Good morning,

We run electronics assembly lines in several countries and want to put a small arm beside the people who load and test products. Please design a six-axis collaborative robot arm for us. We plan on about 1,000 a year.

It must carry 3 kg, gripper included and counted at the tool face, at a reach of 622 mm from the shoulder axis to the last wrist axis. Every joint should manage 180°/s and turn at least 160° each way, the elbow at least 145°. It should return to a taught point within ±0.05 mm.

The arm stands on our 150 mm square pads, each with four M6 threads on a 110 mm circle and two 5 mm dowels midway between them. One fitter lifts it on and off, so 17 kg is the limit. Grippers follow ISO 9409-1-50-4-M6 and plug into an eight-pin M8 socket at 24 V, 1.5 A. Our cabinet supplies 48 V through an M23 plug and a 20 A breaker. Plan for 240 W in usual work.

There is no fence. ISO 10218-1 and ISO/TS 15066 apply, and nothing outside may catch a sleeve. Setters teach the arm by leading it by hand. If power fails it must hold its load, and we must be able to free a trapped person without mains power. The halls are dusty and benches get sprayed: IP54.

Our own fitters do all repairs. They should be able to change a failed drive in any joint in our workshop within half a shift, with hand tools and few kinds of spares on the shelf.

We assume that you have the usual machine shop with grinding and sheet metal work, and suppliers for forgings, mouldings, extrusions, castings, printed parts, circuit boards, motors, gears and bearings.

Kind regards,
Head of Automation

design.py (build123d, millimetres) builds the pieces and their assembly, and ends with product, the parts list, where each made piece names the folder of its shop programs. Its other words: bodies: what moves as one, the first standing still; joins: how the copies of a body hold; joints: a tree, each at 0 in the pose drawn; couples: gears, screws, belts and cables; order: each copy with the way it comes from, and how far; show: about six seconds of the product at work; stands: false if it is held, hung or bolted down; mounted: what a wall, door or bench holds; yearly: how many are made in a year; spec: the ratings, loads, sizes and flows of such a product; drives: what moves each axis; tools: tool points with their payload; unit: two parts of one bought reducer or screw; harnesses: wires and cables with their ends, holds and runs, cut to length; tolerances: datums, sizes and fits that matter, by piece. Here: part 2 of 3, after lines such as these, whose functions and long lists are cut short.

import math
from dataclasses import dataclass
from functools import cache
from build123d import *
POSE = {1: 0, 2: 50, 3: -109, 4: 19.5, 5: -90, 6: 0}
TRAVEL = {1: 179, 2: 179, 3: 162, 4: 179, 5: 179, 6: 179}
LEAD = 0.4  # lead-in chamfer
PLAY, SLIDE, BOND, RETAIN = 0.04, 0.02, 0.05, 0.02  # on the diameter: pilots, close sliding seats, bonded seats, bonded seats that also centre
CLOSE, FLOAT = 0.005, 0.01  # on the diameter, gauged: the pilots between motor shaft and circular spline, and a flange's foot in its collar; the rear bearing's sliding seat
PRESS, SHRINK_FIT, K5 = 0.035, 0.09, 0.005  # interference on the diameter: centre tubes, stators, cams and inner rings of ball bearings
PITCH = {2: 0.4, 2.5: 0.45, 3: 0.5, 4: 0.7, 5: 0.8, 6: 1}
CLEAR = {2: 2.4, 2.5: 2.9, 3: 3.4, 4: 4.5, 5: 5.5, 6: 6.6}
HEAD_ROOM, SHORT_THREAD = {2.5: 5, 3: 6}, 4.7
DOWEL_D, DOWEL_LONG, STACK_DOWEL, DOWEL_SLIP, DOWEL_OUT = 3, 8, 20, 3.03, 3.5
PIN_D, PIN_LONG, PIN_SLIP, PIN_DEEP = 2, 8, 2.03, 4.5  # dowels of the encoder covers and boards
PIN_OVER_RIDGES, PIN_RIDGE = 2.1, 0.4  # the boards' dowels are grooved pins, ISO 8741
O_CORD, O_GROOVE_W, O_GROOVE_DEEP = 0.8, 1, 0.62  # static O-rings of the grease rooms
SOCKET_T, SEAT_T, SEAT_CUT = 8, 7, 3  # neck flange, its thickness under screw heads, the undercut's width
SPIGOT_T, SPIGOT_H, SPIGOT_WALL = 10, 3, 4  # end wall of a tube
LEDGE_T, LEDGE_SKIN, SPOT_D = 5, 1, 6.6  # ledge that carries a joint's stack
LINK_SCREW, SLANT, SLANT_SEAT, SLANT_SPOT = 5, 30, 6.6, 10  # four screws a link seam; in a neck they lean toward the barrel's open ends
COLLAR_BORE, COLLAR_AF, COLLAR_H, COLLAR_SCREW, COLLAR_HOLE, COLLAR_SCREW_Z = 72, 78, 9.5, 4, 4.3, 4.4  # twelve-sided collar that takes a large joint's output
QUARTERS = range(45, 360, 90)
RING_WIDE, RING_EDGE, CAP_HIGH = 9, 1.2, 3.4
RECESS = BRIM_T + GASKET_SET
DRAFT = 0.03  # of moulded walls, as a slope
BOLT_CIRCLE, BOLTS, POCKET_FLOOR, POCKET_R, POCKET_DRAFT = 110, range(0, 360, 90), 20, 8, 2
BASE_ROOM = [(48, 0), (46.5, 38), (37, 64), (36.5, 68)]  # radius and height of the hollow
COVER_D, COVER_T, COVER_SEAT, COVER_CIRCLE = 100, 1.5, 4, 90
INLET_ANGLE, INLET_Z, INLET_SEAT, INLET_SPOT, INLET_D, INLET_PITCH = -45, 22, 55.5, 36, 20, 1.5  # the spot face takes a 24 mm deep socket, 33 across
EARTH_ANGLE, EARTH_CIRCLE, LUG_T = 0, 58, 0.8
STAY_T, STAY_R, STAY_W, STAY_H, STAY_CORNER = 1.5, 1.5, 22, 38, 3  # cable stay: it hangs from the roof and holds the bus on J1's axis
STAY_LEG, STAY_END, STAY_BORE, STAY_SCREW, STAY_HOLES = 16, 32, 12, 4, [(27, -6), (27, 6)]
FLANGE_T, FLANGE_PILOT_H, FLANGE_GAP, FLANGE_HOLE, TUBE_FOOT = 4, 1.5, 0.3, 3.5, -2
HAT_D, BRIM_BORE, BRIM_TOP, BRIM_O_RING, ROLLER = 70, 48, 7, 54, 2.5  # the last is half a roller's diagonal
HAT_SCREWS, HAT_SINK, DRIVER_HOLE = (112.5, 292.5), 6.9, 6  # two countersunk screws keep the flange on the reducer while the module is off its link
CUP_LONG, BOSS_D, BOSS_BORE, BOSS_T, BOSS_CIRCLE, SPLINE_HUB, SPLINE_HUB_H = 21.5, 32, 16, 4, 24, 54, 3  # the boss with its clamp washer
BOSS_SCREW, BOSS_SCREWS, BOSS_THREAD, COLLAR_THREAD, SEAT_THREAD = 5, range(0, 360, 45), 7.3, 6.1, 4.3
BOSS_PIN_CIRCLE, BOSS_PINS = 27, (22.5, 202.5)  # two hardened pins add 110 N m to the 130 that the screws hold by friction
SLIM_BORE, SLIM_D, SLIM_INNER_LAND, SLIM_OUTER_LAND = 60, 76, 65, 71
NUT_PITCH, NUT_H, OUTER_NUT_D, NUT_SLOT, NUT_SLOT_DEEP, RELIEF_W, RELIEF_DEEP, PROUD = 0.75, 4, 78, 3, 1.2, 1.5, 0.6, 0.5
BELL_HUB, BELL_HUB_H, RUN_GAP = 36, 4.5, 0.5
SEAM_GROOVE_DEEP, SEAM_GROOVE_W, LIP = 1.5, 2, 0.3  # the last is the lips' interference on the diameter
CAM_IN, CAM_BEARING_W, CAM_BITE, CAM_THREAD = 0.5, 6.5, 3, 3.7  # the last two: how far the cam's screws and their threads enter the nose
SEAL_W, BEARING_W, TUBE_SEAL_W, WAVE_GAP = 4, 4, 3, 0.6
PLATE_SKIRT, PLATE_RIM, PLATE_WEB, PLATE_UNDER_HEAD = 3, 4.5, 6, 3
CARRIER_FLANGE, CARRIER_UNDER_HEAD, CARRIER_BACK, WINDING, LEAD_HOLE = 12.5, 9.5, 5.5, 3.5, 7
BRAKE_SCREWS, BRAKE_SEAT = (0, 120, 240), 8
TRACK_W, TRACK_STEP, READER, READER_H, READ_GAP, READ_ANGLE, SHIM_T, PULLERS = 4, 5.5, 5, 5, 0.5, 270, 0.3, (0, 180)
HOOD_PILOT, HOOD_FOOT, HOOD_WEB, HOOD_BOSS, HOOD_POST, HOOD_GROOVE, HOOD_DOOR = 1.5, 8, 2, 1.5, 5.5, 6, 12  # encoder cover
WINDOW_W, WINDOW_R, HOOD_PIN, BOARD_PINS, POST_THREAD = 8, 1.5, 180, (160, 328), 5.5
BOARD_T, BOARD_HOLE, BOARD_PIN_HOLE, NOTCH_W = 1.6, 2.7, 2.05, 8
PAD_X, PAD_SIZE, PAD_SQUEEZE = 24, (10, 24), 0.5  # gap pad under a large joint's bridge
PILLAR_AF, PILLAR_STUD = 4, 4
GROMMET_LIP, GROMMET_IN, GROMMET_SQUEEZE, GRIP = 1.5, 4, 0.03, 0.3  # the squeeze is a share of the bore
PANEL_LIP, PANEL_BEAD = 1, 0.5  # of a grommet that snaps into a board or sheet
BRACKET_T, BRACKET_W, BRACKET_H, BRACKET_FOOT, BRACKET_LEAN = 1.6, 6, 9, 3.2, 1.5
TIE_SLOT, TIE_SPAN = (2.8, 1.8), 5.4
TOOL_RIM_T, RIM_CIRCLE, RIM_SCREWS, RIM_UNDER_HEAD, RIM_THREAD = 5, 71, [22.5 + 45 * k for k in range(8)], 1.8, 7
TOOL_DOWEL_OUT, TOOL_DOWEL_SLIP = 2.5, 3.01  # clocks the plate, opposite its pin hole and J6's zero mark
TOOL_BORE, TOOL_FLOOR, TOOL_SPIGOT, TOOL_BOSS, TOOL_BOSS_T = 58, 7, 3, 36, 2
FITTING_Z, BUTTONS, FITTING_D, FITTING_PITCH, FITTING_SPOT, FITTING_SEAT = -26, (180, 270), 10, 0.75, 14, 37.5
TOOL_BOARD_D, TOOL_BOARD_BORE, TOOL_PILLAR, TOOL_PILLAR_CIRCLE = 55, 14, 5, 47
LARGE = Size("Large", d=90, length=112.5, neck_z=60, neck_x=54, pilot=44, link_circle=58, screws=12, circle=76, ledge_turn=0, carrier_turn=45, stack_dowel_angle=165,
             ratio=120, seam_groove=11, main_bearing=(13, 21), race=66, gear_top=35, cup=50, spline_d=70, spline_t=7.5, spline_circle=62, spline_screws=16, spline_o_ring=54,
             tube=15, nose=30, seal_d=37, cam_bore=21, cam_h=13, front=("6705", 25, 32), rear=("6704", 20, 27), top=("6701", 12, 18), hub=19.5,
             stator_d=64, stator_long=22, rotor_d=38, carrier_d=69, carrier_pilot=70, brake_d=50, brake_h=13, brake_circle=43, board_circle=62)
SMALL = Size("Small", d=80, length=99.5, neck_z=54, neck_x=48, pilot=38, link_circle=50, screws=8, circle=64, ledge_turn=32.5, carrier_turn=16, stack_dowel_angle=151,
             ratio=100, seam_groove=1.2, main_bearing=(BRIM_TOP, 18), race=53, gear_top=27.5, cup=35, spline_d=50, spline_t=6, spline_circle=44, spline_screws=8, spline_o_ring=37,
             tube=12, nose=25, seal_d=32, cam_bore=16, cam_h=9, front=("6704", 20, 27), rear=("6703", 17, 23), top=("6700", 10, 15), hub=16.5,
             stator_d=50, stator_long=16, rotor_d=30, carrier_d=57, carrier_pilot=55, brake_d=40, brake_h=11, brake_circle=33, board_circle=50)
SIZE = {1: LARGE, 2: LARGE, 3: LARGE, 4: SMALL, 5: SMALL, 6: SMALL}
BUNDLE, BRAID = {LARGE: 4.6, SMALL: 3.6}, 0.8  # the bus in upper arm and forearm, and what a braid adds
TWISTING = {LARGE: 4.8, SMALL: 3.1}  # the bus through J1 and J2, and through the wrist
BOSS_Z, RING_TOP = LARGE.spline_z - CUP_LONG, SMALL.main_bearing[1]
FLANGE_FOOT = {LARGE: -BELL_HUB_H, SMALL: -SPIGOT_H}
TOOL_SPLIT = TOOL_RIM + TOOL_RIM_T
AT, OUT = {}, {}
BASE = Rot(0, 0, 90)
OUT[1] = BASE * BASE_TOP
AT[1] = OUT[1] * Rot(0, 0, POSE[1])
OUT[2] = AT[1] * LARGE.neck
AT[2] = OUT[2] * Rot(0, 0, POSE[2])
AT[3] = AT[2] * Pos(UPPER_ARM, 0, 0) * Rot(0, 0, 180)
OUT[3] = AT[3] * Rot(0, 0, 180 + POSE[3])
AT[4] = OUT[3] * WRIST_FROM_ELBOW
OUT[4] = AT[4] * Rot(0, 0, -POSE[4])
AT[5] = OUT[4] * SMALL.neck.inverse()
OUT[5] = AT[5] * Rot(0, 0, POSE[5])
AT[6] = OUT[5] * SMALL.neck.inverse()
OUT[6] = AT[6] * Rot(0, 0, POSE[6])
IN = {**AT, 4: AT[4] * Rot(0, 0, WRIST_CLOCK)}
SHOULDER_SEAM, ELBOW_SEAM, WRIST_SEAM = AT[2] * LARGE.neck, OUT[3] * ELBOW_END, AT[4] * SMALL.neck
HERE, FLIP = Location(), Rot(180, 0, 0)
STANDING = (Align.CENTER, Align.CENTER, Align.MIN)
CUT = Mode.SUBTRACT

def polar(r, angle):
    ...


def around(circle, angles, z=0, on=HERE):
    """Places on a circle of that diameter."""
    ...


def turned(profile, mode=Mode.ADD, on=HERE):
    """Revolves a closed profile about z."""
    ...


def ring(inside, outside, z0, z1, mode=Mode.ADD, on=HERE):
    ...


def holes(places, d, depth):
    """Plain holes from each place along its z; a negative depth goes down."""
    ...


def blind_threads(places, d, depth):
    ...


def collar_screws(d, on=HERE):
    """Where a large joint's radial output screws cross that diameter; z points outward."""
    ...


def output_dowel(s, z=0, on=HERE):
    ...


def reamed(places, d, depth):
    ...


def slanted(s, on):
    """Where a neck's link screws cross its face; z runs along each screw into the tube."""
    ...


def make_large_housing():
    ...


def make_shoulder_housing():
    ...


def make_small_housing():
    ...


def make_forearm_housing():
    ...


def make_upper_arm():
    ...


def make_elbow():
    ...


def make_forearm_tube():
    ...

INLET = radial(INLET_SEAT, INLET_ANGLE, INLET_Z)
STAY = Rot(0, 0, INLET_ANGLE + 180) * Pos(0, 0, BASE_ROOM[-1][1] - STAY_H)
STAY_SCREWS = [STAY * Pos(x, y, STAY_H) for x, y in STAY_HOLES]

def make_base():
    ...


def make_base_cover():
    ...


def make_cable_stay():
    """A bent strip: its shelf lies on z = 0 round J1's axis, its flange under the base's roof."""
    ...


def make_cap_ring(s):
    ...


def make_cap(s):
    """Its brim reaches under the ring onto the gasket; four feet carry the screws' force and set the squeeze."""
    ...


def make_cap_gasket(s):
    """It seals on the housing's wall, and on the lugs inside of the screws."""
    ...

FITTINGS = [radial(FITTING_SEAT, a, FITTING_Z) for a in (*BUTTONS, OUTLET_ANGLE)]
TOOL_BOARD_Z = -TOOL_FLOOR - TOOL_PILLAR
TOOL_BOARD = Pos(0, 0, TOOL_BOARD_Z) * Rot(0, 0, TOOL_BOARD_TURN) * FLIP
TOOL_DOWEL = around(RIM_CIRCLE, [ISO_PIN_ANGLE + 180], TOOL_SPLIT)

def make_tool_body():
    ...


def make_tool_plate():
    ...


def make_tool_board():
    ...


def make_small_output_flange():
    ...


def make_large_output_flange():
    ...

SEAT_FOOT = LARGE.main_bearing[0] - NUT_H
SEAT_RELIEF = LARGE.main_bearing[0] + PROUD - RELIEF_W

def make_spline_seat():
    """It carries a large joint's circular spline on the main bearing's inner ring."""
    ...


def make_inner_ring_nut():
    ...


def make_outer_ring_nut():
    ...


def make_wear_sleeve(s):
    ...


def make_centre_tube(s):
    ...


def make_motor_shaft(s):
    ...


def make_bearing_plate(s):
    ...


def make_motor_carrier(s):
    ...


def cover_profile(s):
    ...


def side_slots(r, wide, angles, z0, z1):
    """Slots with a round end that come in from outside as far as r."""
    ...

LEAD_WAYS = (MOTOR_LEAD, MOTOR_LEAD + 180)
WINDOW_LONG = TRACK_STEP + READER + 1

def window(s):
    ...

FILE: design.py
def make_encoder_cover(s):
    """Piloted and dowelled on the carrier: it holds the centre tube's bearing, locates the board with its read heads, and leads the board's heat to the housing."""
    with BuildPart() as part:
        turned(cover_profile(s))
        with Locations(*around(s.board_circle, QUARTERS, s.web_top)):
            Cylinder(HOOD_POST / 2, s.board_z - s.web_top, align=STANDING)
        side_slots(s.lead_r, NOTCH_W, LEAD_WAYS, s.hood_z, s.web_top)
        side_slots(s.lead_r - NOTCH_W, NOTCH_W, LEAD_WAYS, s.hood_z, s.hood_z + HOOD_DOOR)
        side_slots((s.hood_circle - HOOD_GROOVE) / 2, HOOD_GROOVE, BRAKE_SCREWS, s.hood_z + HOOD_FOOT, s.web_top)
        with BuildSketch(Plane.XY.offset(s.top_z)), Locations(window(s)):
            RectangleRounded(WINDOW_LONG, WINDOW_W, WINDOW_R)
        extrude(amount=HOOD_WEB, mode=CUT)
        holes(around(s.hood_circle, BRAKE_SCREWS, s.hood_z), CLEAR[2.5], HOOD_FOOT)
        reamed(around(s.hood_circle, [HOOD_PIN], s.hood_z), PIN_SLIP, PIN_DEEP)
        blind_threads(around(s.board_circle, QUARTERS, s.board_z), 2.5, -POST_THREAD)
        reamed(around(s.board_circle, BOARD_PINS, s.web_top), PIN_D, -PIN_DEEP)
    return part.part


def notch_r(s):
    """Where the round ends of the notches for the motor and brake leads have their middles."""
    return s.lead_r + NOTCH_W / 2


def make_drive_board(s):
    with BuildPart() as part:
        ring(s.board_bore, s.board_d, 0, BOARD_T)
        side_slots(s.lead_r, NOTCH_W, LEAD_WAYS, 0, BOARD_T)
        holes(around(s.board_circle, QUARTERS), BOARD_HOLE, BOARD_T)
        holes(around(s.board_circle, BOARD_PINS), BOARD_PIN_HOLE, BOARD_T)
    return part.part


def bracket_underside(s):
    """The arch from foot to foot, as (y, z)."""
    y, under = s.bracket_x, BRACKET_H - BRACKET_T
    half = [(y + BRACKET_FOOT, 0), (y - BRACKET_FOOT - BRACKET_T, 0), (y - BRACKET_FOOT - BRACKET_T - BRACKET_LEAN, under)]
    return half + [(-a, z) for a, z in half[::-1]]


def make_cable_bracket(s):
    y = s.bracket_x
    half = [(y - BRACKET_FOOT - BRACKET_LEAN - 0.3, BRACKET_H), (y - BRACKET_FOOT - 0.3, BRACKET_T), (y + BRACKET_FOOT - 0.05, BRACKET_T)]
    with BuildPart() as part:
        with BuildSketch(Plane.YZ) as arch:
            Polygon(*bracket_underside(s), *((-a, z) for a, z in half[::-1]), *half, align=None)
            fillet(arch.vertices().group_by(Axis.Y)[-1], BRACKET_T)
        extrude(amount=BRACKET_W, both=True)
        with BuildSketch(Plane.XZ):
            Trapezoid(BRACKET_W, BRACKET_H + 1, 90 - math.degrees(DRAFT), align=(Align.CENTER, Align.MIN))
        extrude(amount=s.r, both=True, mode=Mode.INTERSECT)
        with Locations((y, 0)):  # the feet end at the board's rim
            Cone(s.board_d / 2, s.board_d / 2 - DRAFT * BRACKET_H, BRACKET_H, align=STANDING, mode=Mode.INTERSECT)
        holes(around(2 * y, (90, 270)), CLEAR[2.5], BRACKET_T)
        with BuildSketch(Plane.XY.offset(BRACKET_H - BRACKET_T)):
            with GridLocations(0, TIE_SPAN, 1, 2):
                Rectangle(*TIE_SLOT)
        extrude(amount=BRACKET_T, taper=-math.degrees(DRAFT), mode=CUT)
    return part.part


# ================================================================ Bought units of a joint
FLEX_WALL = 0.5


def make_small_flexspline():
    s, top, outside = SMALL, SMALL.gear_top - 0.5, SMALL.cup + 2 * FLEX_WALL
    with BuildPart() as part:
        turned([(BRIM_BORE, FLANGE_T, LEAD), (HAT_D, FLANGE_T), (HAT_D, BRIM_TOP), (outside, BRIM_TOP, 0.7), (outside, top),
                (s.cup, top), (s.cup, BRIM_TOP - FLEX_WALL, 1), (BRIM_BORE, BRIM_TOP - FLEX_WALL)])
        holes(around(s.circle, [*s.output_angles, *HAT_SCREWS], FLANGE_T), CLEAR[3], BRIM_TOP)
    return part.part


def make_large_flexspline():
    s, top, outside, floor = LARGE, LARGE.gear_top - 0.5, LARGE.cup + 2 * FLEX_WALL, BOSS_Z + BOSS_T - 1
    with BuildPart() as part:
        turned([(BOSS_BORE, BOSS_Z, 0.3), (BOSS_D, BOSS_Z), (BOSS_D, floor - FLEX_WALL), (outside, floor - FLEX_WALL, 1), (outside, top),
                (s.cup, top), (s.cup, floor, 0.7), (BOSS_D, floor), (BOSS_D, BOSS_Z + BOSS_T), (BOSS_BORE, BOSS_Z + BOSS_T)])
        holes(around(BOSS_CIRCLE, BOSS_SCREWS, BOSS_Z), CLEAR[BOSS_SCREW], BOSS_T)
        holes(around(BOSS_PIN_CIRCLE, BOSS_PINS, BOSS_Z), DOWEL_SLIP, BOSS_T)
    return part.part


def raceway(s, gap):
    """The line between the crossed roller bearing's rings; the rollers are drawn as a ridge of the inner ring."""
    d, z = s.race + gap, sum(s.main_bearing) / 2
    return [(d, z - ROLLER), (d + 2 * ROLLER, z), (d, z + ROLLER)]


def make_small_roller_outer_ring():
    s = SMALL
    with BuildPart() as part:
        turned([(s.race, BRIM_TOP), *raceway(s, 0), (s.race, RING_TOP), (HAT_D, RING_TOP), (HAT_D, BRIM_TOP)])
        holes(around(s.circle, s.output_angles, BRIM_TOP), CLEAR[3], RING_TOP)
        holes(around(s.circle, HAT_SCREWS, BRIM_TOP), 3, RING_TOP)
    return part.part


def make_small_roller_inner_ring():
    s = SMALL
    bore, race, head = s.cup + 3, s.race - PLAY, s.race + 2
    with BuildPart() as part:
        turned([(bore, BRIM_TOP + 1), (race, BRIM_TOP + 1), *raceway(s, -PLAY), (race, RING_TOP + 0.5), (head, RING_TOP + 0.5), (head, s.spline_z), (bore, s.spline_z)])
        holes(around(s.spline_circle, s.spline_angles, s.spline_z), 3, -SOCKET_T)
    return part.part


def make_large_roller_ring(outer):
    (low, high), seat, gap = LARGE.main_bearing, SLIM_D if outer else SLIM_BORE, 0 if outer else -PLAY
    with BuildPart() as part:
        turned([(seat, low, LEAD), (LARGE.race + gap, low), *raceway(LARGE, gap), (LARGE.race + gap, high), (seat, high, LEAD)])
    return part.part


def make_circular_spline(s):
    bore = s.cup + 1.2
    with BuildPart() as part:
        turned([(bore, s.spline_z), (s.spline_d - CLOSE, s.spline_z), (s.spline_d - CLOSE, s.gear_top, LEAD), (bore, s.gear_top)])
        if s is LARGE:
            turned([(bore, s.spline_z - SPLINE_HUB_H), (SPLINE_HUB - SLIDE, s.spline_z - SPLINE_HUB_H, LEAD), (SPLINE_HUB - SLIDE, s.spline_z), (bore, s.spline_z)])
        holes(around(s.spline_circle, s.spline_angles, s.spline_z), CLEAR[3], s.spline_t)
    return part.part


def make_wave_generator(s):
    """One plain H6 bore takes the shaft's pilot and, below it, the tube's seal. The oval cam and its thin ball bearing are drawn round and as one solid."""
    foot, hub, outside = s.cam_top - CAM_BEARING_W, s.nose + 1, s.cup - 0.1
    with BuildPart() as part:
        turned([(s.cam_bore, s.cam_z, 0.3), (hub, s.cam_z, LEAD), (hub, foot), (outside, foot, LEAD), (outside, s.cam_top), (s.cam_bore, s.cam_top, 0.3)])
        for z in (foot, s.cam_top - 1):
            ring(0.8 * s.cup, outside - 2, z, z + 1, CUT)
        holes(around(s.cam_circle, QUARTERS, s.cam_z), CLEAR[2], s.cam_h)
    return part.part


def make_stator(s):
    """Shrunk into the carrier at 150 C; a rise of 70 K leaves 0.04 of the interference."""
    top, coil_in, coil_out = s.stator_z + s.stator_long, s.rotor_d + 3.5, s.coil_room - 0.6
    with BuildPart() as part:
        turned([(coil_in, s.stator_z, 1), (coil_out, s.stator_z, 1), (coil_out, s.stack[0]), (s.stator_d + SHRINK_FIT, s.stack[0]), (s.stator_d + SHRINK_FIT, s.stack[1], LEAD),
                (coil_out, s.stack[1]), (coil_out, top), (coil_in, top, 1), (coil_in, s.stack[1]), (s.rotor_d + 1, s.stack[1]), (s.rotor_d + 1, s.stack[0]), (coil_in, s.stack[0])])
    return part.part


def make_rotor(s):
    """Magnets on a steel sleeve, which also shuts the front bearing's inner ring in."""
    bore, sleeve, foot = s.front[1] - 0.5, s.front[1] + 2, s.front_z + BEARING_W
    with BuildPart() as part:
        turned([(bore, foot, 0.3), (sleeve, foot), (sleeve, s.stack[0]), (s.rotor_d, s.stack[0]), (s.rotor_d, s.stack[1], LEAD), (bore, s.stack[1])])
    return part.part


def make_brake(s):
    """End plate, the slot for the disc, and the coil body with its armature."""
    bore, slot = s.hub + 6, s.brake_circle - 4.5
    with BuildPart() as part:
        turned([(bore, s.back), (s.brake_d, s.back), (s.brake_d, s.brake_top, 0.3), (bore, s.brake_top)])
        ring(0, slot, s.back + 1.9, s.back + 4.1, CUT)
        ring(s.brake_d - 2, s.brake_d, s.back + 1.9, s.back + 4.1, CUT)
        holes(around(s.brake_circle, BRAKE_SCREWS, s.back), CLEAR[2.5], s.brake_h)
        holes(around(s.brake_circle, BRAKE_SCREWS, s.back + BRAKE_SEAT), HEAD_ROOM[2.5], s.brake_h)
    return part.part


def make_brake_disc(s):
    """Its hub slides onto the shaft's flats, where the motor's encoder ring shuts it in; the disc floats on the hub."""
    with BuildPart() as part:
        ring(0, s.hub + 4.5, s.hub_z, s.tip_z - 0.1)
        ring(0, s.brake_circle - 5.5, s.back + 2, s.back + 4)
        with BuildSketch(Plane.XY.offset(s.back)):
            Circle(s.hub / 2)
            Rectangle(s.hub_flats + BOND, s.hub + 1, mode=Mode.INTERSECT)
        extrude(amount=s.brake_h, mode=CUT)
    return part.part


def make_motor_encoder_ring(s):
    """H6 on f5: it slides on cold, by hand, to its shoulder and is bonded with medium retaining compound; two M2 threads draw it off against the shaft's end."""
    inside, outside, hub, disc = 2 * s.motor_track - TRACK_W, 2 * s.motor_track + TRACK_W, s.hub + 4.5, s.brake_top + RUN_GAP
    with BuildPart() as part:
        turned([(s.shaft_tip, s.tip_z, 0.2), (hub, s.tip_z), (hub, disc), (outside, disc), (outside, s.track_top), (inside, s.track_top), (inside, s.shaft_end), (s.shaft_tip, s.shaft_end)])
        holes(around(2 * s.output_track, PULLERS, disc), 2, s.shaft_end - disc)
    return part.part


def make_output_encoder_ring(s):
    """Slid on and bonded like the motor's ring, once its shim is picked; two M2 threads draw it off, and the tube's bearing with it."""
    outside, foot = 2 * s.output_track + TRACK_W, s.tube_step + SHIM_T
    with BuildPart() as part:
        turned([(s.ring_seat, foot, 0.2), (outside, foot), (outside, s.track_top), (s.ring_seat, s.track_top)])
        holes(around(s.hood_boss, PULLERS, foot), 2, s.track_top - foot)
    return part.part


def make_shim(s):
    """Picked from 0.1 to 0.5 to bring the two rings level: it takes up the reducer's height."""
    with BuildPart() as part:
        ring(s.ring_seat + 0.1, s.ring_seat + 6, 0, SHIM_T)
    return part.part


def make_gap_pad():
    with BuildPart() as part:
        Box(*PAD_SIZE, LARGE.board_z - LARGE.web_top + PAD_SQUEEZE, align=STANDING)
    return part.part


def make_read_head():
    with BuildPart() as part:
        Box(READER, READER, READER_H, align=STANDING)
    return part.part


def make_bearing_ring(bearing, outer):
    """One ring of a thin ball bearing; the balls are drawn as a ridge of the inner ring."""
    _, bore, outside = bearing
    split_d, mid = (bore + outside) / 2 - (0 if outer else PLAY), BEARING_W / 2
    seat = outside if outer else bore
    with BuildPart() as part:
        turned([(seat, 0, 0.3), (split_d, 0), (split_d, mid - 0.7), (split_d + 1.4, mid), (split_d, mid + 0.7), (split_d, BEARING_W), (seat, BEARING_W, 0.3)])
    return part.part


def make_wave_washer(s):
    with BuildPart() as part:
        ring(s.rear[2] - 2.6, s.rear[2] - 0.6, 0, WAVE_GAP + 0.2)
    return part.part


def make_lip_seal(shaft, outside, wide):
    mid = (shaft + outside) / 2
    with BuildPart() as part:
        turned([(shaft - LIP, 0.6), (shaft + 0.8, 0.3), (mid, wide - 1), (outside - 1.6, 0), (outside + 0.1, 0), (outside + 0.1, wide, LEAD), (shaft + 0.6, wide)])
    return part.part


def make_seam_ring(s):
    """Its band is stretched into the flange's groove; a thin outer lip leans toward the seam and wipes the wear sleeve."""
    d, top = s.groove_d, SEAM_GROOVE_W - 0.1
    with BuildPart() as part:
        turned([(d - 0.2, 0.1), (d + 1.4, 0.1), (d + 1.4, 1.4), (s.sleeve_bore - 0.4, 0.4), (s.sleeve_bore + LIP, 0.7), (d + 1.8, top), (d - 0.2, top)])
    return part.part


def make_grommet(bore, way):
    """Its lip lies on z = 0 and its plug goes down into the bore."""
    plug = bore * (1 + GROMMET_SQUEEZE)
    with BuildPart() as part:
        turned([(way, -GROMMET_IN), (plug, -GROMMET_IN, (plug - bore) / 2 + 0.2), (plug, 0), (1.2 * bore, 0), (1.2 * bore, GROMMET_LIP, 0.3), (way, GROMMET_LIP, 0.7)])
    return part.part


def make_panel_grommet(bore, way, panel):
    """Its lip lies on z = 0, and its bead snaps in under the panel."""
    plug, lip, bead, foot = bore * (1 + GROMMET_SQUEEZE), bore + 2 * PANEL_LIP, bore + 2 * PANEL_BEAD, -panel - PANEL_BEAD
    with BuildPart() as part:
        turned([(way, foot, LEAD), (bore - 0.4, foot), (bead, -panel), (plug, -panel), (plug, 0), (lip, 0), (lip, PANEL_LIP, 0.3), (way, PANEL_LIP, 0.7)])
    return part.part


def make_board_grommet(s):
    """It stands still with the tie, so the bus bends over it and keeps off the turning tube's end."""
    return make_panel_grommet(s.board_bore, s.tube_bore - 1, BOARD_T)


def link_grip(s):
    """Bore and way of the slit bush that grips the braided bus in a tube's end wall."""
    return s.pilot - 2 * SPIGOT_WALL, BUNDLE[s] + BRAID - GRIP


TOOL_GRIP, BASE_GRIP = (SMALL.tube_bore, TWISTING[SMALL] - GRIP), (STAY_BORE, TWISTING[LARGE] - GRIP)


# ================================================================ Standard parts
def make_pillar(high):
    with BuildPart() as part:
        with BuildSketch():
            RegularPolygon(PILLAR_AF / 2, 6, major_radius=False)
        extrude(amount=high)
        ring(0, 2.5, -PILLAR_STUD, 0)
        holes([Pos(0, 0, high)], 2.5, -min(7, high - 1))
    return part.part


def key_socket(top, flats, depth):
    with BuildSketch(Plane.XY.offset(top)) as hexagon:
        RegularPolygon(flats / 2, 6, major_radius=False)
    extrude(hexagon.sketch, -depth, mode=CUT)


@cache
def make_cap_screw(d, long):
    head, flats = {2: (3.8, 1.5), 2.5: (4.5, 2), 3: (5.5, 2.5), 4: (7, 3), 5: (8.5, 4)}[d]
    with BuildPart() as part:
        turned([(0, -long), (d, -long, 0.12 * d), (d, 0), (head, 0), (head, d, 0.1 * d), (0, d)])
        key_socket(d, flats, 0.55 * d)
    return part.part


@cache
def make_button_screw(d, long):
    head, high, flats = {2.5: (4.7, 1.4, 1.5), 3: (5.7, 1.65, 2), 4: (7.6, 2.2, 2.5)}[d]
    with BuildPart() as part:
        turned([(0, -long), (d, -long, 0.12 * d), (d, 0), (head, 0), (head, 0.15 * high), (0.91 * head, 0.4 * high), (0.42 * head, high), (0, high)])
        key_socket(high, flats, 0.7 * high)
    return part.part


SUNK_HEAD = 6.72


@cache
def make_sunk_screw(long):
    with BuildPart() as part:
        turned([(0, -long), (3, -long, 0.3), (3, (3 - SUNK_HEAD) / 2), (SUNK_HEAD, 0), (0, 0)])
        key_socket(0, 2, 1.3)
    return part.part


@cache
def make_o_ring(bore):
    with BuildPart() as part:
        Torus((bore + O_CORD) / 2, O_CORD / 2)
    return part.part


@cache
def make_dowel(long, d=DOWEL_D):
    with BuildPart() as part:
        turned([(0, 0), (d, 0, 0.1 * d), (d, long, 0.1 * d), (0, long)])
    return part.part


@cache
def make_grooved_pin():
    """Three ridges on its lower half bite into the hole; the upper half is smooth."""
    with BuildPart() as part:
        add(make_dowel(PIN_LONG, PIN_D))
        with Locations((0, 0, LEAD)), PolarLocations((PIN_OVER_RIDGES - PIN_RIDGE) / 2, 3):
            Cylinder(PIN_RIDGE / 2, PIN_LONG / 2 - LEAD, align=STANDING)  # their taper is left off
    return part.part


FITTING_LONG, INLET_LONG = 10, 14  # behind the seat


def make_button():
    """Bezel and flat metal key."""
    with BuildPart() as part:
        turned([(0, -FITTING_LONG), (FITTING_D, -FITTING_LONG, LEAD), (FITTING_D, 0), (12, 0), (12, 2, LEAD), (9.4, 2), (9.4, 1.4), (9, 1.4), (9, 2.3, 0.3), (0, 2.3)])
    return part.part


def make_tool_socket():
    with BuildPart() as part:
        turned([(0, -FITTING_LONG), (FITTING_D, -FITTING_LONG, LEAD), (FITTING_D, 0), (12, 0), (12, 2.5, LEAD), (8, 2.5), (8, 9, LEAD), (6, 9), (6, 3), (0, 3)])
        with Locations(Pos(0, 0, 3), *around(3.8, range(0, 357, 51), 3)):
            Cylinder(0.3, 4.5, align=STANDING)
    return part.part


def make_base_socket():
    with BuildPart() as part:
        turned([(0, -INLET_LONG), (17, -INLET_LONG), (17, -8), (INLET_D, -8, LEAD), (INLET_D, 0), (23, 0), (23, 20, LEAD), (20, 20), (20, 7), (0, 7)])
        with BuildSketch():
            RegularPolygon(12, 6, major_radius=False)
        extrude(amount=5)
        for d, angles in ((2, (0, 60, 300)), (1, (120, 160, 200, 240))):
            with Locations(*around(11, angles, 7)):
                Cylinder(d / 2, 10, align=STANDING)
    return part.part


# ================================================================ Assembly
NECK_SCREWS = slanted(LARGE, SHOULDER_SEAM) + slanted(SMALL, WRIST_SEAM)
JOINTS = {s: [j for j in SIZE if SIZE[j] is s] for s in (LARGE, SMALL)}

def on_housings(s, piece, place=HERE):
    return [AT[j] * place * piece for j in JOINTS[s]]


def in_modules(s, piece, *places):
    return [IN[j] * place * piece for j in JOINTS[s] for place in places or [HERE]]


def on_outputs(s, piece, *places):
    return [OUT[j] * place * piece for j in JOINTS[s] for place in places or [HERE]]


def up(z):
    return Pos(0, 0, z)


def brackets(s):
    """The one for the bus in the centre tube, then the one for the bus in the neck."""
    return [Rot(0, 0, a) * Pos(-s.bracket_x, 0, s.board_top) for a in (0, 180)]


def tube_ends(j):
    return [OUT[j] * up(SIZE[j].tube_end), OUT[j] * up(FLANGE_FOOT[SIZE[j]]) * FLIP]


if __name__ == "__main__":
    L, S, spigot_tip = LARGE, SMALL, up(-SPIGOT_H) * FLIP
    small_housing, read_head, button, pillar = make_small_housing(), make_read_head(), make_button(), make_pillar(TOOL_PILLAR)
    guide, small_grip = {s: make_grommet(s.tube_bore, s.tube_bore - 1) for s in JOINTS}, make_grommet(*link_grip(S))
    assembly = Compound(children=[
        BASE * make_base(),  # Base-1
        BASE * up(COVER_SEAT - COVER_T) * make_base_cover(),  # Base cover-1
        BASE * INLET * make_base_socket(),  # Base socket-1
        BASE * STAY * make_cable_stay(),  # Cable stay-1
        BASE * STAY * FLIP * make_panel_grommet(*BASE_GRIP, STAY_T),  # Base grip grommet-1
        AT[1] * make_large_housing(),  # Large housing-1
        AT[2] * make_shoulder_housing(),  # Shoulder housing-1
        AT[3] * make_upper_arm(),  # Upper arm-1
        SHOULDER_SEAM * spigot_tip * make_grommet(*link_grip(L)),  # Large grip grommet-1
        OUT[3] * make_elbow(),  # Elbow-1
        WRIST_SEAM * make_forearm_tube(),  # Forearm tube-1
        *[seam * spigot_tip * small_grip for seam in (ELBOW_SEAM, WRIST_SEAM)],  # Elbow grip grommet
        AT[4] * make_forearm_housing(),  # Forearm housing-1
        *[AT[j] * small_housing for j in (5, 6)],  # Small housing
        tube_ends(6)[1] * make_grommet(*TOOL_GRIP),  # Small grip grommet-1
        OUT[6] * make_tool_body(),  # Tool body-1
        OUT[6] * make_tool_plate(),  # Tool plate-1
        OUT[6] * TOOL_BOARD * make_tool_board(),  # Tool board-1
        *[OUT[6] * place * button for place in FITTINGS[:2]],  # Button
        OUT[6] * FITTINGS[2] * make_tool_socket(),  # Tool socket-1
        *on_outputs(L, make_large_output_flange()),  # Large output flange
        *on_outputs(L, make_large_flexspline()),  # Large flexspline
        *on_outputs(L, make_large_roller_ring(True)),  # Large roller outer ring
        *on_outputs(L, make_outer_ring_nut(), up(L.main_bearing[1])),  # Outer ring nut
        *in_modules(L, make_large_roller_ring(False)),  # Large roller inner ring
        *in_modules(L, make_inner_ring_nut(), up(L.main_bearing[0]) * FLIP),  # Inner ring nut
        *in_modules(L, make_spline_seat()),  # Spline seat
        *in_modules(L, make_o_ring(L.spline_o_ring), up(L.spline_z - O_GROOVE_DEEP / 2), up(L.gear_top + O_GROOVE_DEEP / 2)),  # Large spline O-ring
        *in_modules(L, make_gap_pad(), Pos(PAD_X, 0, L.web_top)),  # Gap pad
        *[tube_ends(j)[1] * guide[L] for j in JOINTS[L]],  # Large guide grommet
        *in_modules(L, make_board_grommet(L), up(L.board_top)),  # Large board grommet
        *on_housings(L, make_cap_ring(L), up(L.length)),  # Large cap ring
        *on_housings(L, make_cap(L), up(L.length)),  # Large cap
        *on_housings(L, make_cap_gasket(L), up(L.length - RECESS)),  # Large cap gasket
        *on_housings(L, make_wear_sleeve(L), up(L.sleeve_z)),  # Large wear sleeve
        *on_outputs(L, make_centre_tube(L)),  # Large centre tube
        *on_outputs(L, make_seam_ring(L), up(L.seam_groove)),  # Large seam ring
        *on_outputs(L, make_shim(L), up(L.tube_step)),  # Large shim
        *on_outputs(L, make_output_encoder_ring(L)),  # Large output encoder ring
        *on_outputs(L, make_bearing_ring(L.top, False), up(L.top_z)),  # Large tube bearing inner
        *in_modules(L, make_bearing_ring(L.top, True), up(L.top_z)),  # Large tube bearing outer
        *in_modules(L, make_circular_spline(L)),  # Large circular spline
        *in_modules(L, make_wave_generator(L)),  # Large wave generator
        *in_modules(L, make_motor_shaft(L)),  # Large motor shaft
        *in_modules(L, make_lip_seal(L.tube, L.cam_bore, TUBE_SEAL_W), up(L.cam_z)),  # Large tube seal
        *in_modules(L, make_bearing_plate(L)),  # Large bearing plate
        *in_modules(L, make_lip_seal(L.nose, L.seal_d, SEAL_W), up(L.gear_top)),  # Large shaft seal
        *in_modules(L, make_bearing_ring(L.front, False), up(L.front_z)),  # Large front bearing inner
        *in_modules(L, make_bearing_ring(L.front, True), up(L.front_z)),  # Large front bearing outer
        *in_modules(L, make_rotor(L)),  # Large rotor
        *in_modules(L, make_stator(L)),  # Large stator
        *in_modules(L, make_motor_carrier(L)),  # Large motor carrier
        *in_modules(L, make_bearing_ring(L.rear, False), up(L.rear_z)),  # Large rear bearing inner
        *in_modules(L, make_bearing_ring(L.rear, True), up(L.rear_z)),  # Large rear bearing outer
        *in_modules(L, make_wave_washer(L), up(L.rear_z + BEARING_W - 0.1)),  # Large wave washer
        *in_modules(L, make_brake(L)),  # Large brake
        *in_modules(L, make_brake_disc(L)),  # Large brake disc
        *in_modules(L, make_motor_encoder_ring(L)),  # Large motor encoder ring
        *in_modules(L, make_encoder_cover(L)),  # Large encoder cover
        *in_modules(L, make_drive_board(L), up(L.board_z)),  # Large drive board
        *in_modules(L, make_cable_bracket(L), *brackets(L)),  # Large cable bracket
        *on_outputs(S, make_small_output_flange()),  # Small output flange
        *on_outputs(S, make_o_ring(BRIM_O_RING), up(FLANGE_T - O_GROOVE_DEEP / 2)),  # Small brim O-ring
        *on_outputs(S, make_small_flexspline()),  # Small flexspline
        *on_outputs(S, make_small_roller_outer_ring()),  # Small roller outer ring
        *in_modules(S, make_small_roller_inner_ring()),  # Small roller inner ring
        *in_modules(S, make_o_ring(S.spline_o_ring), up(S.gear_top + O_GROOVE_DEEP / 2)),  # Small spline O-ring
        *[tube_ends(j)[1] * guide[S] for j in (4, 5)],  # Small guide grommet
        *in_modules(S, make_board_grommet(S), up(S.board_top)),  # Small board grommet
        *on_housings(S, make_cap_ring(S), up(S.length)),  # Small cap ring
        *on_housings(S, make_cap(S), up(S.length)),  # Small cap
        *on_housings(S, make_cap_gasket(S), up(S.length - RECESS)),  # Small cap gasket
        *on_housings(S, make_wear_sleeve(S), up(S.sleeve_z)),  # Small wear sleeve
        *on_outputs(S, make_centre_tube(S)),  # Small centre tube
        *on_outputs(S, make_seam_ring(S), up(S.seam_groove)),  # Small seam ring
        *on_outputs(S, make_shim(S), up(S.tube_step)),  # Small shim
        *on_outputs(S, make_output_encoder_ring(S)),  # Small output encoder ring
        *on_outputs(S, make_bearing_ring(S.top, False), up(S.top_z)),  # Small tube bearing inner
        *in_modules(S, make_bearing_ring(S.top, True), up(S.top_z)),  # Small tube bearing outer
        *in_modules(S, make_circular_spline(S)),  # Small circular spline
        *in_modules(S, make_wave_generator(S)),  # Small wave generator
        *in_modules(S, make_motor_shaft(S)),  # Small motor shaft
        *in_modules(S, make_lip_seal(S.tube, S.cam_bore, TUBE_SEAL_W), up(S.cam_z)),  # Small tube seal
        *in_modules(S, make_bearing_plate(S)),  # Small bearing plate
        *in_modules(S, make_lip_seal(S.nose, S.seal_d, SEAL_W), up(S.gear_top)),  # Small shaft seal
        *in_modules(S, make_bearing_ring(S.front, False), up(S.front_z)),  # Small front bearing inner
        *in_modules(S, make_bearing_ring(S.front, True), up(S.front_z)),  # Small front bearing outer
        *in_modules(S, make_rotor(S)),  # Small rotor
        *in_modules(S, make_stator(S)),  # Small stator
        *in_modules(S, make_motor_carrier(S)),  # Small motor carrier
        *in_modules(S, make_bearing_ring(S.rear, False), up(S.rear_z)),  # Small rear bearing inner
        *in_modules(S, make_bearing_ring(S.rear, True), up(S.rear_z)),  # Small rear bearing outer
        *in_modules(S, make_wave_washer(S), up(S.rear_z + BEARING_W - 0.1)),  # Small wave washer
        *in_modules(S, make_brake(S)),  # Small brake
        *in_modules(S, make_brake_disc(S)),  # Small brake disc
        *in_modules(S, make_motor_encoder_ring(S)),  # Small motor encoder ring
        *in_modules(S, make_encoder_cover(S)),  # Small encoder cover
        *in_modules(S, make_drive_board(S), up(S.board_z)),  # Small drive board
        *in_modules(S, make_cable_bracket(S), *brackets(S)),  # Small cable bracket
        *[p * pillar for p in around(TOOL_PILLAR_CIRCLE, QUARTERS, TOOL_FLOOR, OUT[6] * FLIP)],  # Tool pillar
        *[IN[j] * Pos(*polar(r, READ_ANGLE), s.board_z - READER_H) * read_head for j, s in SIZE.items() for r in (s.output_track, s.motor_track)],  # Encoder read head
        *on_outputs(L, make_button_screw(COLLAR_SCREW, 8), *collar_screws(COLLAR_AF)),  # Collar screw
        *on_outputs(L, make_cap_screw(BOSS_SCREW, 10), *around(BOSS_CIRCLE, BOSS_SCREWS, BOSS_Z + BOSS_T)),  # Boss screw
        *on_outputs(S, make_cap_screw(3, 25), *around(S.circle, S.output_angles, RING_TOP)),  # Output screw
        *on_outputs(S, FLIP * make_sunk_screw(12), *around(S.circle, HAT_SCREWS)),  # Flange screw
        *in_modules(L, make_cap_screw(3, 14), *around(L.spline_circle, L.spline_angles, L.gear_top + PLATE_UNDER_HEAD)),  # Seat screw
        *in_modules(S, make_cap_screw(3, 16), *around(S.spline_circle, S.spline_angles, S.gear_top + PLATE_UNDER_HEAD)),  # Spline screw
        *[p * make_cap_screw(3, 25) for j, s in SIZE.items() for p in around(s.circle, s.ledge_angles, s.ledge + LEDGE_T, IN[j])],  # Ledge screw
        *[p * make_cap_screw(2.5, 16) for j, s in SIZE.items() for p in around(s.circle, s.carrier_angles, s.plate_top + CARRIER_UNDER_HEAD, IN[j])],  # Carrier screw
        *[p * make_cap_screw(2.5, 12) for j, s in SIZE.items() for p in around(s.brake_circle, BRAKE_SCREWS, s.back + BRAKE_SEAT, IN[j])],  # Brake screw
        *in_modules(L, FLIP * make_cap_screw(2, L.cam_screw), *around(L.cam_circle, QUARTERS, L.cam_z)),  # Large cam screw
        *in_modules(S, FLIP * make_cap_screw(2, S.cam_screw), *around(S.cam_circle, QUARTERS, S.cam_z)),  # Small cam screw
        *[p * make_cap_screw(2.5, 12) for j, s in SIZE.items() for p in around(s.hood_circle, BRAKE_SCREWS, s.hood_z + HOOD_FOOT, IN[j])],  # Encoder cover screw
        *[p * make_cap_screw(2.5, 8) for j, s in SIZE.items() for p in around(s.board_circle, QUARTERS, s.board_top + BRACKET_T, IN[j])],  # Bracket screw
        *[p * make_button_screw(2.5, 8) for j, s in SIZE.items() for p in around(s.cap_circle, QUARTERS, s.length + RING_EDGE, AT[j])],  # Ring screw
        *[p * up(-SLANT_SEAT) * FLIP * make_cap_screw(LINK_SCREW, 16) for p in NECK_SCREWS],  # Neck screw
        *[p * FLIP * make_cap_screw(LINK_SCREW, 16) for p in around(S.link_circle, QUARTERS, -SEAT_T, ELBOW_SEAM)],  # Forearm screw
        *[p * FLIP * make_cap_screw(3, 8) for p in around(RIM_CIRCLE, RIM_SCREWS, TOOL_SPLIT - RIM_UNDER_HEAD, OUT[6])],  # Rim screw
        *[p * FLIP * make_cap_screw(2.5, 5) for p in around(TOOL_PILLAR_CIRCLE, QUARTERS, TOOL_BOARD_Z - BOARD_T, OUT[6])],  # Tool board screw
        *[p * FLIP * make_button_screw(3, 8) for p in around(COVER_CIRCLE, BOLTS, COVER_SEAT - COVER_T, BASE)],  # Cover screw
        *[p * FLIP * make_cap_screw(4, 8) for p in around(EARTH_CIRCLE, [EARTH_ANGLE], BASE_ROOM[-1][1] - LUG_T, BASE)],  # Earth screw
        *[BASE * p * up(-STAY_T) * FLIP * make_cap_screw(STAY_SCREW, 8) for p in STAY_SCREWS],  # Stay screw
        *on_outputs(L, make_dowel(DOWEL_LONG), *around(BOSS_PIN_CIRCLE, BOSS_PINS, BOSS_Z + DOWEL_OUT - DOWEL_LONG)),  # Boss pin
        *[p * make_dowel(DOWEL_LONG) for j, s in SIZE.items() for p in output_dowel(s, DOWEL_OUT - DOWEL_LONG, OUT[j])],  # Output dowel
        *[p * make_dowel(STACK_DOWEL) for j, s in SIZE.items() for p in around(s.circle, [s.stack_dowel_angle], s.ledge + DOWEL_OUT - STACK_DOWEL, IN[j])],  # Stack dowel
        *[p * make_dowel(PIN_LONG, PIN_D) for j, s in SIZE.items() for p in around(s.hood_circle, [HOOD_PIN], s.hood_z - PIN_LONG / 2, IN[j])],  # Cover dowel
        *[p * make_grooved_pin() for j, s in SIZE.items() for p in around(s.board_circle, BOARD_PINS, s.board_top - PIN_LONG, IN[j])],  # Board dowel
        *[p * make_dowel(DOWEL_LONG) for s, seam in ((L, SHOULDER_SEAM), (S, ELBOW_SEAM), (S, WRIST_SEAM)) for p in around(s.circle, [s.dowel_angle], DOWEL_OUT - DOWEL_LONG, seam)],  # Link dowel
        OUT[6] * TOOL_DOWEL[0] * up(-TOOL_DOWEL_OUT) * make_dowel(DOWEL_LONG),  # Tool dowel-1
    ])


# ================================================================ Product
HOUSING = {1: "Large housing-1", 2: "Shoulder housing-1", 3: "Upper arm-1", 4: "Forearm housing-1", 5: "Small housing-1", 6: "Small housing-2"}
OUTPUT_ON = {1: "Base-1", 2: "Large housing-1", 3: "Elbow-1", 4: "Small housing-1", 5: "Small housing-2", 6: "Tool body-1"}
LINKS = ["base", "shoulder", "upper arm", "forearm", "wrist 1", "wrist 2", "tool"]
HOUSING_MOVES = (1, 2)  # these joints stand on their outputs


def of(j, part):
    """The name of joint j's copy of a part."""
    return several(j, f"{SIZE[j].name} {part}", 1)[0]


def copies(name, count, first=1):
    return [f"{name}-{first + k}" for k in range(count)]


def several(j, name, count):
    """Joint j's copies of a piece that each joint of its size has count of."""
    return copies(name, count, count * JOINTS[SIZE[j]].index(j) + 1)


def share(j, name, count=None):
    """Joint j's copies of a piece that every joint has count of, or a whole screw circle."""
    counts = [count or s.screws for s in SIZE.values()]
    return copies(name, counts[j - 1], sum(counts[:j - 1]) + 1)


def pair(j, part):
    return several(j, f"{SIZE[j].name} {part}", 2)


def guides(j):
    """In the output flange; J6's has the grip grommet instead."""
    return [] if j == 6 else [of(j, "guide grommet")]


def cam_screws(j):
    return several(j, f"{SIZE[j].name} cam screw", len(QUARTERS))


def boss_pins(j):
    return several(j, "Boss pin", len(BOSS_PINS)) if SIZE[j] is LARGE else []


def output_screws(j):
    return several(j, "Collar screw" if SIZE[j] is LARGE else "Output screw", SIZE[j].screws)


def spline_screws(j):
    return several(j, "Seat screw" if SIZE[j] is LARGE else "Spline screw", SIZE[j].spline_screws)


def flexspline_screws(j):
    return several(j, "Boss screw", len(BOSS_SCREWS)) if SIZE[j] is LARGE else several(j, "Flange screw", len(HAT_SCREWS))


def spline_o_rings(j):
    return pair(j, "spline O-ring") if SIZE[j] is LARGE else [of(j, "spline O-ring")]


def point(frame, x=0, y=0, z=0):
    return [round(v, 4) for v in (frame * Pos(x, y, z)).position]


def fit(d, band, z, on=HERE):
    return {"at": point(on, z=z), "d": d, "size": band}


def way(frame, x=0, y=0, z=0):
    return [round(v, 6) for v in ((frame * Pos(x, y, z)).position - frame.position).normalized()]


def thread(male, d, start, long, pitch=None):
    return {"male": male, "d": d, "pitch": pitch or PITCH[d], "from": point(start), "to": point(start, z=long)}


def bought(name, material, grams, finish=None, **more):
    return {"bought": name, "material": material, "grams": grams, "finish": finish or material, **more}


def bought_pillar(high):
    return bought(f"hexagon pillar M2.5 x {high:g}, male-female", "brass", round(0.11 * high, 1),
                  threads=[thread(True, 2.5, HERE, -PILLAR_STUD), thread(False, 2.5, up(high), -min(7, high - 1))])


def bought_grip(bore, way):
    return bought(f"slit cable grommet {way:.1f} for a {bore} mm bore", "rubber NBR", round(0.006 * bore ** 2, 1), "black rubber")


def piece_list():
    """The castings are heat-treated to T6 before they are machined."""
    casting, bare, strong, steel = ("aluminium A356", "white paint"), ("aluminium 6061-T6", "aluminium"), ("aluminium 7075-T6", "aluminium"), ("steel C45", "blackened steel")
    sheet = "aluminium 5052-H32", "aluminium"
    made = {"Base": casting, "Large housing": casting, "Upper arm": casting, "Elbow": casting, "Forearm tube": casting, "Small housing": casting,
            "Shoulder housing": casting, "Forearm housing": casting,  # listed apart, though cast in the large and small housings' dies (the first with a shorter neck insert)
            "Base cover": sheet, "Cable stay": sheet, "Tool body": bare, "Tool plate": bare, "Tool board": ("FR4", "green plastic"),
            "Spline seat": steel, "Inner ring nut": steel, "Outer ring nut": steel}
    pieces = {
        "Base socket": bought("M23 panel socket, 2 poles and earth 60 V 28 A, 4 signal pins, with face seal and potted leads", "brass", 70, "chrome", threads=[thread(True, INLET_D, HERE, -8, INLET_PITCH)]),
        "Tool socket": bought("M8 panel socket, 8 pins, 30 V 1.5 A, with leads", "brass", 7, "chrome", threads=[thread(True, FITTING_D, HERE, -FITTING_LONG, FITTING_PITCH)]),
        "Button": bought("sealed metal push button 10 mm, 24 V 0.1 A, with leads", "stainless steel", 5, threads=[thread(True, FITTING_D, HERE, -FITTING_LONG, FITTING_PITCH)]),
        "Encoder read head": bought("absolute magnetic encoder read head, 3.3 V, SPI with three-state output", "plastic", 0.3, "black plastic"),
        "Gap pad": bought("self-adhesive thermal gap pad, silicone, 6 W/mK", "silicone", 2.6, "grey plastic"),
        "Tool pillar": bought_pillar(TOOL_PILLAR), "Small brim O-ring": {"bought": f"ORING {BRIM_O_RING}x{O_CORD}"},
        "Large grip grommet": bought_grip(*link_grip(LARGE)), "Elbow grip grommet": bought_grip(*link_grip(SMALL)), "Small grip grommet": bought_grip(*TOOL_GRIP),
        "Base grip grommet": bought_grip(*BASE_GRIP), "Boss pin": bought(f"hardened dowel pin ISO 8734 {DOWEL_D}x{DOWEL_LONG}", "steel", 0.4),
        "Board dowel": bought(f"grooved pin ISO 8741 {PIN_D}x{PIN_LONG}", "steel", 0.2)}
    # Hidden screws are grade 12.9 and set with thread locker; those that clamp plastic have a nylon patch, and the earth screw goes in bare.
    # The base socket is tightened to 8 N m with thread locker while its leads still hang free.
    for name, standard in {"Collar screw": "ISO7380 M4x8", "Boss screw": "ISO4762 M5x10", "Output screw": "ISO4762 M3x25", "Flange screw": "ISO10642 M3x12",
                           "Seat screw": "ISO4762 M3x14", "Spline screw": "ISO4762 M3x16", "Ledge screw": "ISO4762 M3x25", "Carrier screw": "ISO4762 M2.5x16",
                           "Brake screw": "ISO4762 M2.5x12", "Encoder cover screw": "ISO4762 M2.5x12", "Bracket screw": "ISO4762 M2.5x8",
                           "Ring screw": "ISO7380 M2.5x8", "Neck screw": "ISO4762 M5x16", "Forearm screw": "ISO4762 M5x16", "Rim screw": "ISO4762 M3x8",
                           "Tool board screw": "ISO4762 M2.5x5", "Cover screw": "ISO7380 M3x8", "Earth screw": "ISO4762 M4x8", "Stay screw": "ISO4762 M4x8",
                           "Output dowel": "ISO2338 3x8", "Link dowel": "ISO2338 3x8", "Tool dowel": "ISO2338 3x8", "Stack dowel": "ISO2338 3x20",
                           "Cover dowel": "ISO2338 2x8"}.items():
        pieces[name] = {"bought": standard}
    for name in ("Ring screw", "Rim screw", "Cover screw"):
        pieces[name]["finish"] = "stainless steel"
    for k, s in enumerate((LARGE, SMALL)):
        for part, kind in {"cap": ("PC-ABS", "white plastic"), "cap ring": ("PC-ABS", "#fb6a42 plastic"),
                           "cap gasket": ("foam", "black rubber"),  # closed-cell EPDM
                           "output flange": (steel, strong)[k], "bearing plate": (steel, strong)[k], "wear sleeve": bare, "motor carrier": bare, "encoder cover": bare,
                           "centre tube": ("alloy steel 42CrMo4", "blackened steel"), "motor shaft": ("alloy steel 42CrMo4", "blackened steel"),
                           "drive board": ("FR4", "green plastic"), "cable bracket": ("PA6", "black plastic")}.items():
            made[f"{s.name} {part}"] = kind
        reducer = (f"strain wave reducer CSG-20-{s.ratio}-2A, cup type component set", f"strain wave reducer SHG-14-{s.ratio}-2SO, hat type with crossed roller bearing")[k]
        reducer += f", rigid cam with bore {s.cam_bore} H6"
        main_bearing = (f"sealed slim crossed roller bearing CRBS608VUUT1 {SLIM_BORE}x{SLIM_D}x8, preloaded (class T1)", reducer)[k]
        motor = f"frameless servo motor {s.stator_d} x {s.stator_long}, 48 V {(320, 80)[k]} W, {(0.85, 0.25)[k]} N m, peak {(2.5, 0.75)[k]} N m"
        brake = f"spring-applied brake {s.brake_d} x {s.brake_h}, 48 V {(5, 3)[k]} W, {(0.8, 0.35)[k]} N m"
        lip = "low-friction lip seal {:g}x{:g}x{:g} NBR, PTFE-coated, no garter"
        units = {
            "flexspline": bought(reducer, "steel", (34, 56)[k]), "circular spline": bought(reducer, "steel", (105, 40)[k]),
            "roller outer ring": bought(main_bearing, "steel", (58, 125)[k]), "roller inner ring": bought(main_bearing, "steel", (44, 120)[k]),
            "wave generator": bought(reducer, "steel", (92, 38)[k]), "cam screw": {"bought": f"ISO4762 M2x{s.cam_screw}"},
            "stator": bought(motor, "steel", (270, 115)[k], "copper"), "rotor": bought(motor, "steel", (78, 30)[k], "chrome"),
            "brake": bought(brake, "steel", (125, 60)[k], "zinc steel"), "brake disc": bought(brake, "steel", (16, 9)[k], "blackened steel"),
            "motor encoder ring": bought(f"magnetic encoder ring {2 * s.motor_track + TRACK_W:g} on hub, bore {s.shaft_tip} H6", "stainless steel", (32, 29)[k], "blackened steel"),
            "output encoder ring": bought(f"magnetic encoder ring {2 * s.output_track + TRACK_W:g}, bore {s.ring_seat} H6", "stainless steel", (12, 11)[k], "blackened steel"),
            "shim": bought(f"shim ring DIN 988 {s.ring_seat}x{s.ring_seat + 6}x{SHIM_T}", "steel", 0.3),
            "wave washer": bought(f"wave spring washer for a {s.rear[2]} mm bearing", "spring steel", 0.3, "steel", flexible=True),
            "shaft seal": bought(lip.format(s.nose, s.seal_d, SEAL_W), "rubber NBR", 3, "black rubber"),
            "tube seal": bought(lip.format(s.tube, s.cam_bore, TUBE_SEAL_W), "rubber NBR", 1, "black rubber"),
            "seam ring": bought("outer " + lip.format(s.groove_d, s.sleeve_bore, SEAM_GROOVE_W), "rubber NBR", 0.7, "black rubber"),
            "spline O-ring": {"bought": f"ORING {s.spline_o_ring}x{O_CORD}"},
            "board grommet": bought(f"open grommet for a {s.board_bore} mm hole in a {BOARD_T} mm panel", "rubber NBR", 0.3, "black rubber"),
            "guide grommet": bought(f"open grommet for a {s.tube_bore} mm bore", "rubber NBR", 0.2, "black rubber")}
        for place, (kind, bore, outside) in (("front", s.front), ("rear", s.rear), ("tube", s.top)):
            for side in ("inner", "outer"):
                units[f"{place} bearing {side}"] = bought(f"thin ball bearing {kind}-ZZ C3 {bore}x{outside}x{BEARING_W}", "steel", round(0.14 * bore, 1))
        pieces.update({f"{s.name} {part}": unit for part, unit in units.items()})
    pieces = {**{n: {"folder": n.lower().replace(" ", "_"), "material": m, "finish": f} for n, (m, f) in made.items()}, **pieces}
    for name, threads in {"Small roller inner ring": [thread(False, 3, p, -SOCKET_T) for p in around(SMALL.spline_circle, SMALL.spline_angles, SMALL.spline_z)],
                          "Small roller outer ring": [thread(False, 3, p, RING_TOP - BRIM_TOP) for p in around(SMALL.circle, HAT_SCREWS, BRIM_TOP)],
                          "Spline seat": [thread(True, SLIM_BORE, up(SEAT_FOOT), SEAT_RELIEF - SEAT_FOOT, NUT_PITCH)],
                          "Inner ring nut": [thread(False, SLIM_BORE, HERE, NUT_H, NUT_PITCH)],
                          "Large output flange": [thread(False, OUTER_NUT_D, up(LARGE.main_bearing[1] + PROUD), NUT_H, NUT_PITCH)],
                          "Outer ring nut": [thread(True, OUTER_NUT_D, HERE, NUT_H, NUT_PITCH)]}.items():
        pieces[name]["threads"] = threads
    return pieces


def body_list():
    bodies = {link: [] for link in LINKS}
    bodies["base"] += ["Base-1", "Base cover-1", "Base socket-1", "Earth screw-1", *copies("Cover screw", 4), "Cable stay-1", "Base grip grommet-1", *copies("Stay screw", 2)]
    bodies["upper arm"] += ["Link dowel-1", "Large grip grommet-1", *copies("Neck screw", 4)]
    bodies["forearm"] += ["Elbow-1", "Forearm tube-1", "Link dowel-2", "Link dowel-3", *copies("Elbow grip grommet", 2), *copies("Forearm screw", 4), *copies("Neck screw", 4, 5)]
    bodies["tool"] += ["Tool body-1", "Tool plate-1", "Tool dowel-1", "Tool board-1", "Tool socket-1", "Small grip grommet-1", *copies("Button", 2), *copies("Rim screw", 8),
                       *copies("Tool pillar", 4), *copies("Tool board screw", 4)]
    for j, s in SIZE.items():
        housing, output = (LINKS[j], LINKS[j - 1]) if j in HOUSING_MOVES else (LINKS[j - 1], LINKS[j])
        bodies[housing] += [HOUSING[j], *pair(j, "cable bracket"), *share(j, "Encoder read head", 2), f"Stack dowel-{j}", f"Cover dowel-{j}", *share(j, "Board dowel", 2),
                            *spline_o_rings(j), *spline_screws(j), *share(j, "Ledge screw"), *share(j, "Carrier screw", 4), *share(j, "Brake screw", 3),
                            *share(j, "Encoder cover screw", 3), *share(j, "Bracket screw", 4), *share(j, "Ring screw", 4)]
        bodies[housing] += [of(j, p) for p in ("wear sleeve", "roller inner ring", "circular spline", "bearing plate", "shaft seal", "front bearing outer", "motor carrier", "stator",
                                               "rear bearing outer", "wave washer", "brake", "tube bearing outer", "encoder cover", "drive board", "board grommet", "cap gasket", "cap", "cap ring")]
        bodies[output] += [f"Output dowel-{j}", *output_screws(j), *flexspline_screws(j), *boss_pins(j), *guides(j)]
        bodies[output] += [of(j, p) for p in ("output flange", "centre tube", "seam ring", "flexspline", "roller outer ring", "shim", "output encoder ring", "tube bearing inner")]
        if s is LARGE:
            bodies[housing] += [f"Spline seat-{j}", f"Inner ring nut-{j}", f"Gap pad-{j}"]
        bodies[output].append(f"Outer ring nut-{j}" if s is LARGE else of(j, "brim O-ring"))
        bodies[f"rotor {j}"] = [of(j, p) for p in ("motor shaft", "wave generator", "tube seal", "front bearing inner", "rotor", "rear bearing inner", "brake disc", "motor encoder ring")]
        bodies[f"rotor {j}"] += cam_screws(j)
    return bodies


def joins_of(j):
    pairs = {"press": [("centre tube", "output flange"), ("tube seal", "wave generator"), ("shaft seal", "bearing plate"), ("stator", "motor carrier"),
                       ("front bearing inner", "motor shaft"), ("rear bearing inner", "motor shaft"), ("tube bearing inner", "centre tube"),
                       ("wave generator", "motor shaft"), ("board grommet", "drive board")],
             "glue": [("front bearing outer", "bearing plate"), ("rotor", "motor shaft"), ("motor encoder ring", "motor shaft"), ("output encoder ring", "centre tube")]}
    rings = [[of(j, "roller inner ring"), f"Spline seat-{j}", "press"], [of(j, "roller outer ring"), of(j, "output flange"), "press"]] if SIZE[j] is LARGE else []
    return [*([of(j, a), of(j, b), how] for how, some in pairs.items() for a, b in some), *rings,
            *([copy, of(j, "output flange"), "press"] for copy in guides(j) + boss_pins(j)),
            *([head, of(j, "drive board"), "solder"] for head in share(j, "Encoder read head", 2)),
            *([dowel, of(j, "encoder cover"), "press"] for dowel in share(j, "Board dowel", 2)), [f"Cover dowel-{j}", of(j, "motor carrier"), "press"],
            [of(j, "wear sleeve"), HOUSING[j], "glue"], [f"Output dowel-{j}", OUTPUT_ON[j], "press"], [f"Stack dowel-{j}", of(j, "bearing plate"), "glue"]]


def axis_of(j):
    """J2, J3 and J4 all count about +y, though J4's housing points the other way."""
    return way(AT[j], z=-1 if j == 4 else 1)


def hinges_of(j):
    line = {"type": "hinge", "axis": axis_of(j)}
    return [{"name": f"J{j}", "on": LINKS[j - 1], "moves": LINKS[j], "at": point(AT[j], z=sum(SIZE[j].main_bearing) / 2), **line, "range": [-TRAVEL[j] - POSE[j], TRAVEL[j] - POSE[j]]},
            {"name": f"J{j} rotor", "on": LINKS[j if j in HOUSING_MOVES else j - 1], "moves": f"rotor {j}", "at": point(AT[j], z=SIZE[j].front_z), **line}]


def put(names, frame, side, travel=110):
    """A step that brings copies in along the frame's z, from that side."""
    return {"put": [names] if isinstance(names, str) else names, "from": way(frame, z=side), "travel": travel}


def group(name, first, *steps):
    return {"group": name, "steps": [{"put": [first]}, *steps]}


def bearing(j, place):
    return [of(j, f"{place} bearing {side}") for side in ("outer", "inner")]

def bench_groups(j):
    """Joint j's module is built, closed and run in on the bench. The shaft stands on its nose while its bearings go on, and on its other end for the cam.

    The seats let the cam run out by 0.012 at most to the circular spline. Before the shaft group goes in, a dial gauge on the cam's hub
    sweeps the plate's pilot (0.015 at most); the spline screws are then tightened crosswise while the shaft is turned.
    """
    at, rollers = AT[j], [of(j, "roller outer ring"), of(j, "roller inner ring")]
    groups = [
        group(f"housing {j}", HOUSING[j], put(of(j, "wear sleeve"), at, -1, 25)),
        group(f"plate {j}", of(j, "bearing plate"), put(of(j, "shaft seal"), at, -1, 15), put(spline_o_rings(j)[-1], at, -1, 15),
              put(bearing(j, "front"), at, 1, 15), put(f"Stack dowel-{j}", at, 1, 15)),
        group(f"shaft {j}", of(j, "motor shaft"), put(f"@plate {j}", at, 1, 60), put(of(j, "rotor"), at, 1, 50),
              put(bearing(j, "rear"), at, 1, 30), put(of(j, "wave generator"), at, -1, 20), put(cam_screws(j), at, -1, 25), put(of(j, "tube seal"), at, -1, 15)),
        group(f"motor {j}", of(j, "motor carrier"), put(of(j, "stator"), at, -1, 40), put(of(j, "wave washer"), at, -1, 40), put(f"Cover dowel-{j}", at, 1, 15)),
        group(f"cover {j}", of(j, "encoder cover"), put(share(j, "Board dowel", 2), at, 1, 15)),
        group(f"board {j}", of(j, "drive board"), put(share(j, "Encoder read head", 2), at, -1, 10), put(of(j, "board grommet"), at, 1, 20))]
    if SIZE[j] is LARGE:
        groups.append(group(f"seat {j}", f"Spline seat-{j}", put(rollers, at, -1, 20), put(f"Inner ring nut-{j}", at, -1, 15)))
        gear = [put(layer, at, 1) for layer in (boss_pins(j), f"@seat {j}", f"Outer ring nut-{j}", of(j, "flexspline"), flexspline_screws(j), spline_o_rings(j)[0], of(j, "circular spline"))]
    else:
        gear = [put(of(j, "brim O-ring"), at, 1), put([of(j, "flexspline"), *rollers, of(j, "circular spline")], at, 1), put(flexspline_screws(j), at, -1, 20)]
    layers = [f"@shaft {j}", spline_screws(j), f"@motor {j}", share(j, "Carrier screw", 4), [of(j, "brake"), of(j, "brake disc")], share(j, "Brake screw", 3),
              of(j, "motor encoder ring"), of(j, "shim"), of(j, "output encoder ring"), bearing(j, "tube"), f"@cover {j}", share(j, "Encoder cover screw", 3),
              *([f"Gap pad-{j}"] if SIZE[j] is LARGE else []), f"@board {j}", pair(j, "cable bracket"), share(j, "Bracket screw", 4)]
    return [*groups, group(f"module {j}", of(j, "output flange"), put(of(j, "centre tube"), at, 1, 20), put(of(j, "seam ring"), at, -1, 25), *gear,
                           *(put(layer, at, 1) for layer in layers), *(put(guide, at, -1, 25) for guide in guides(j)))]
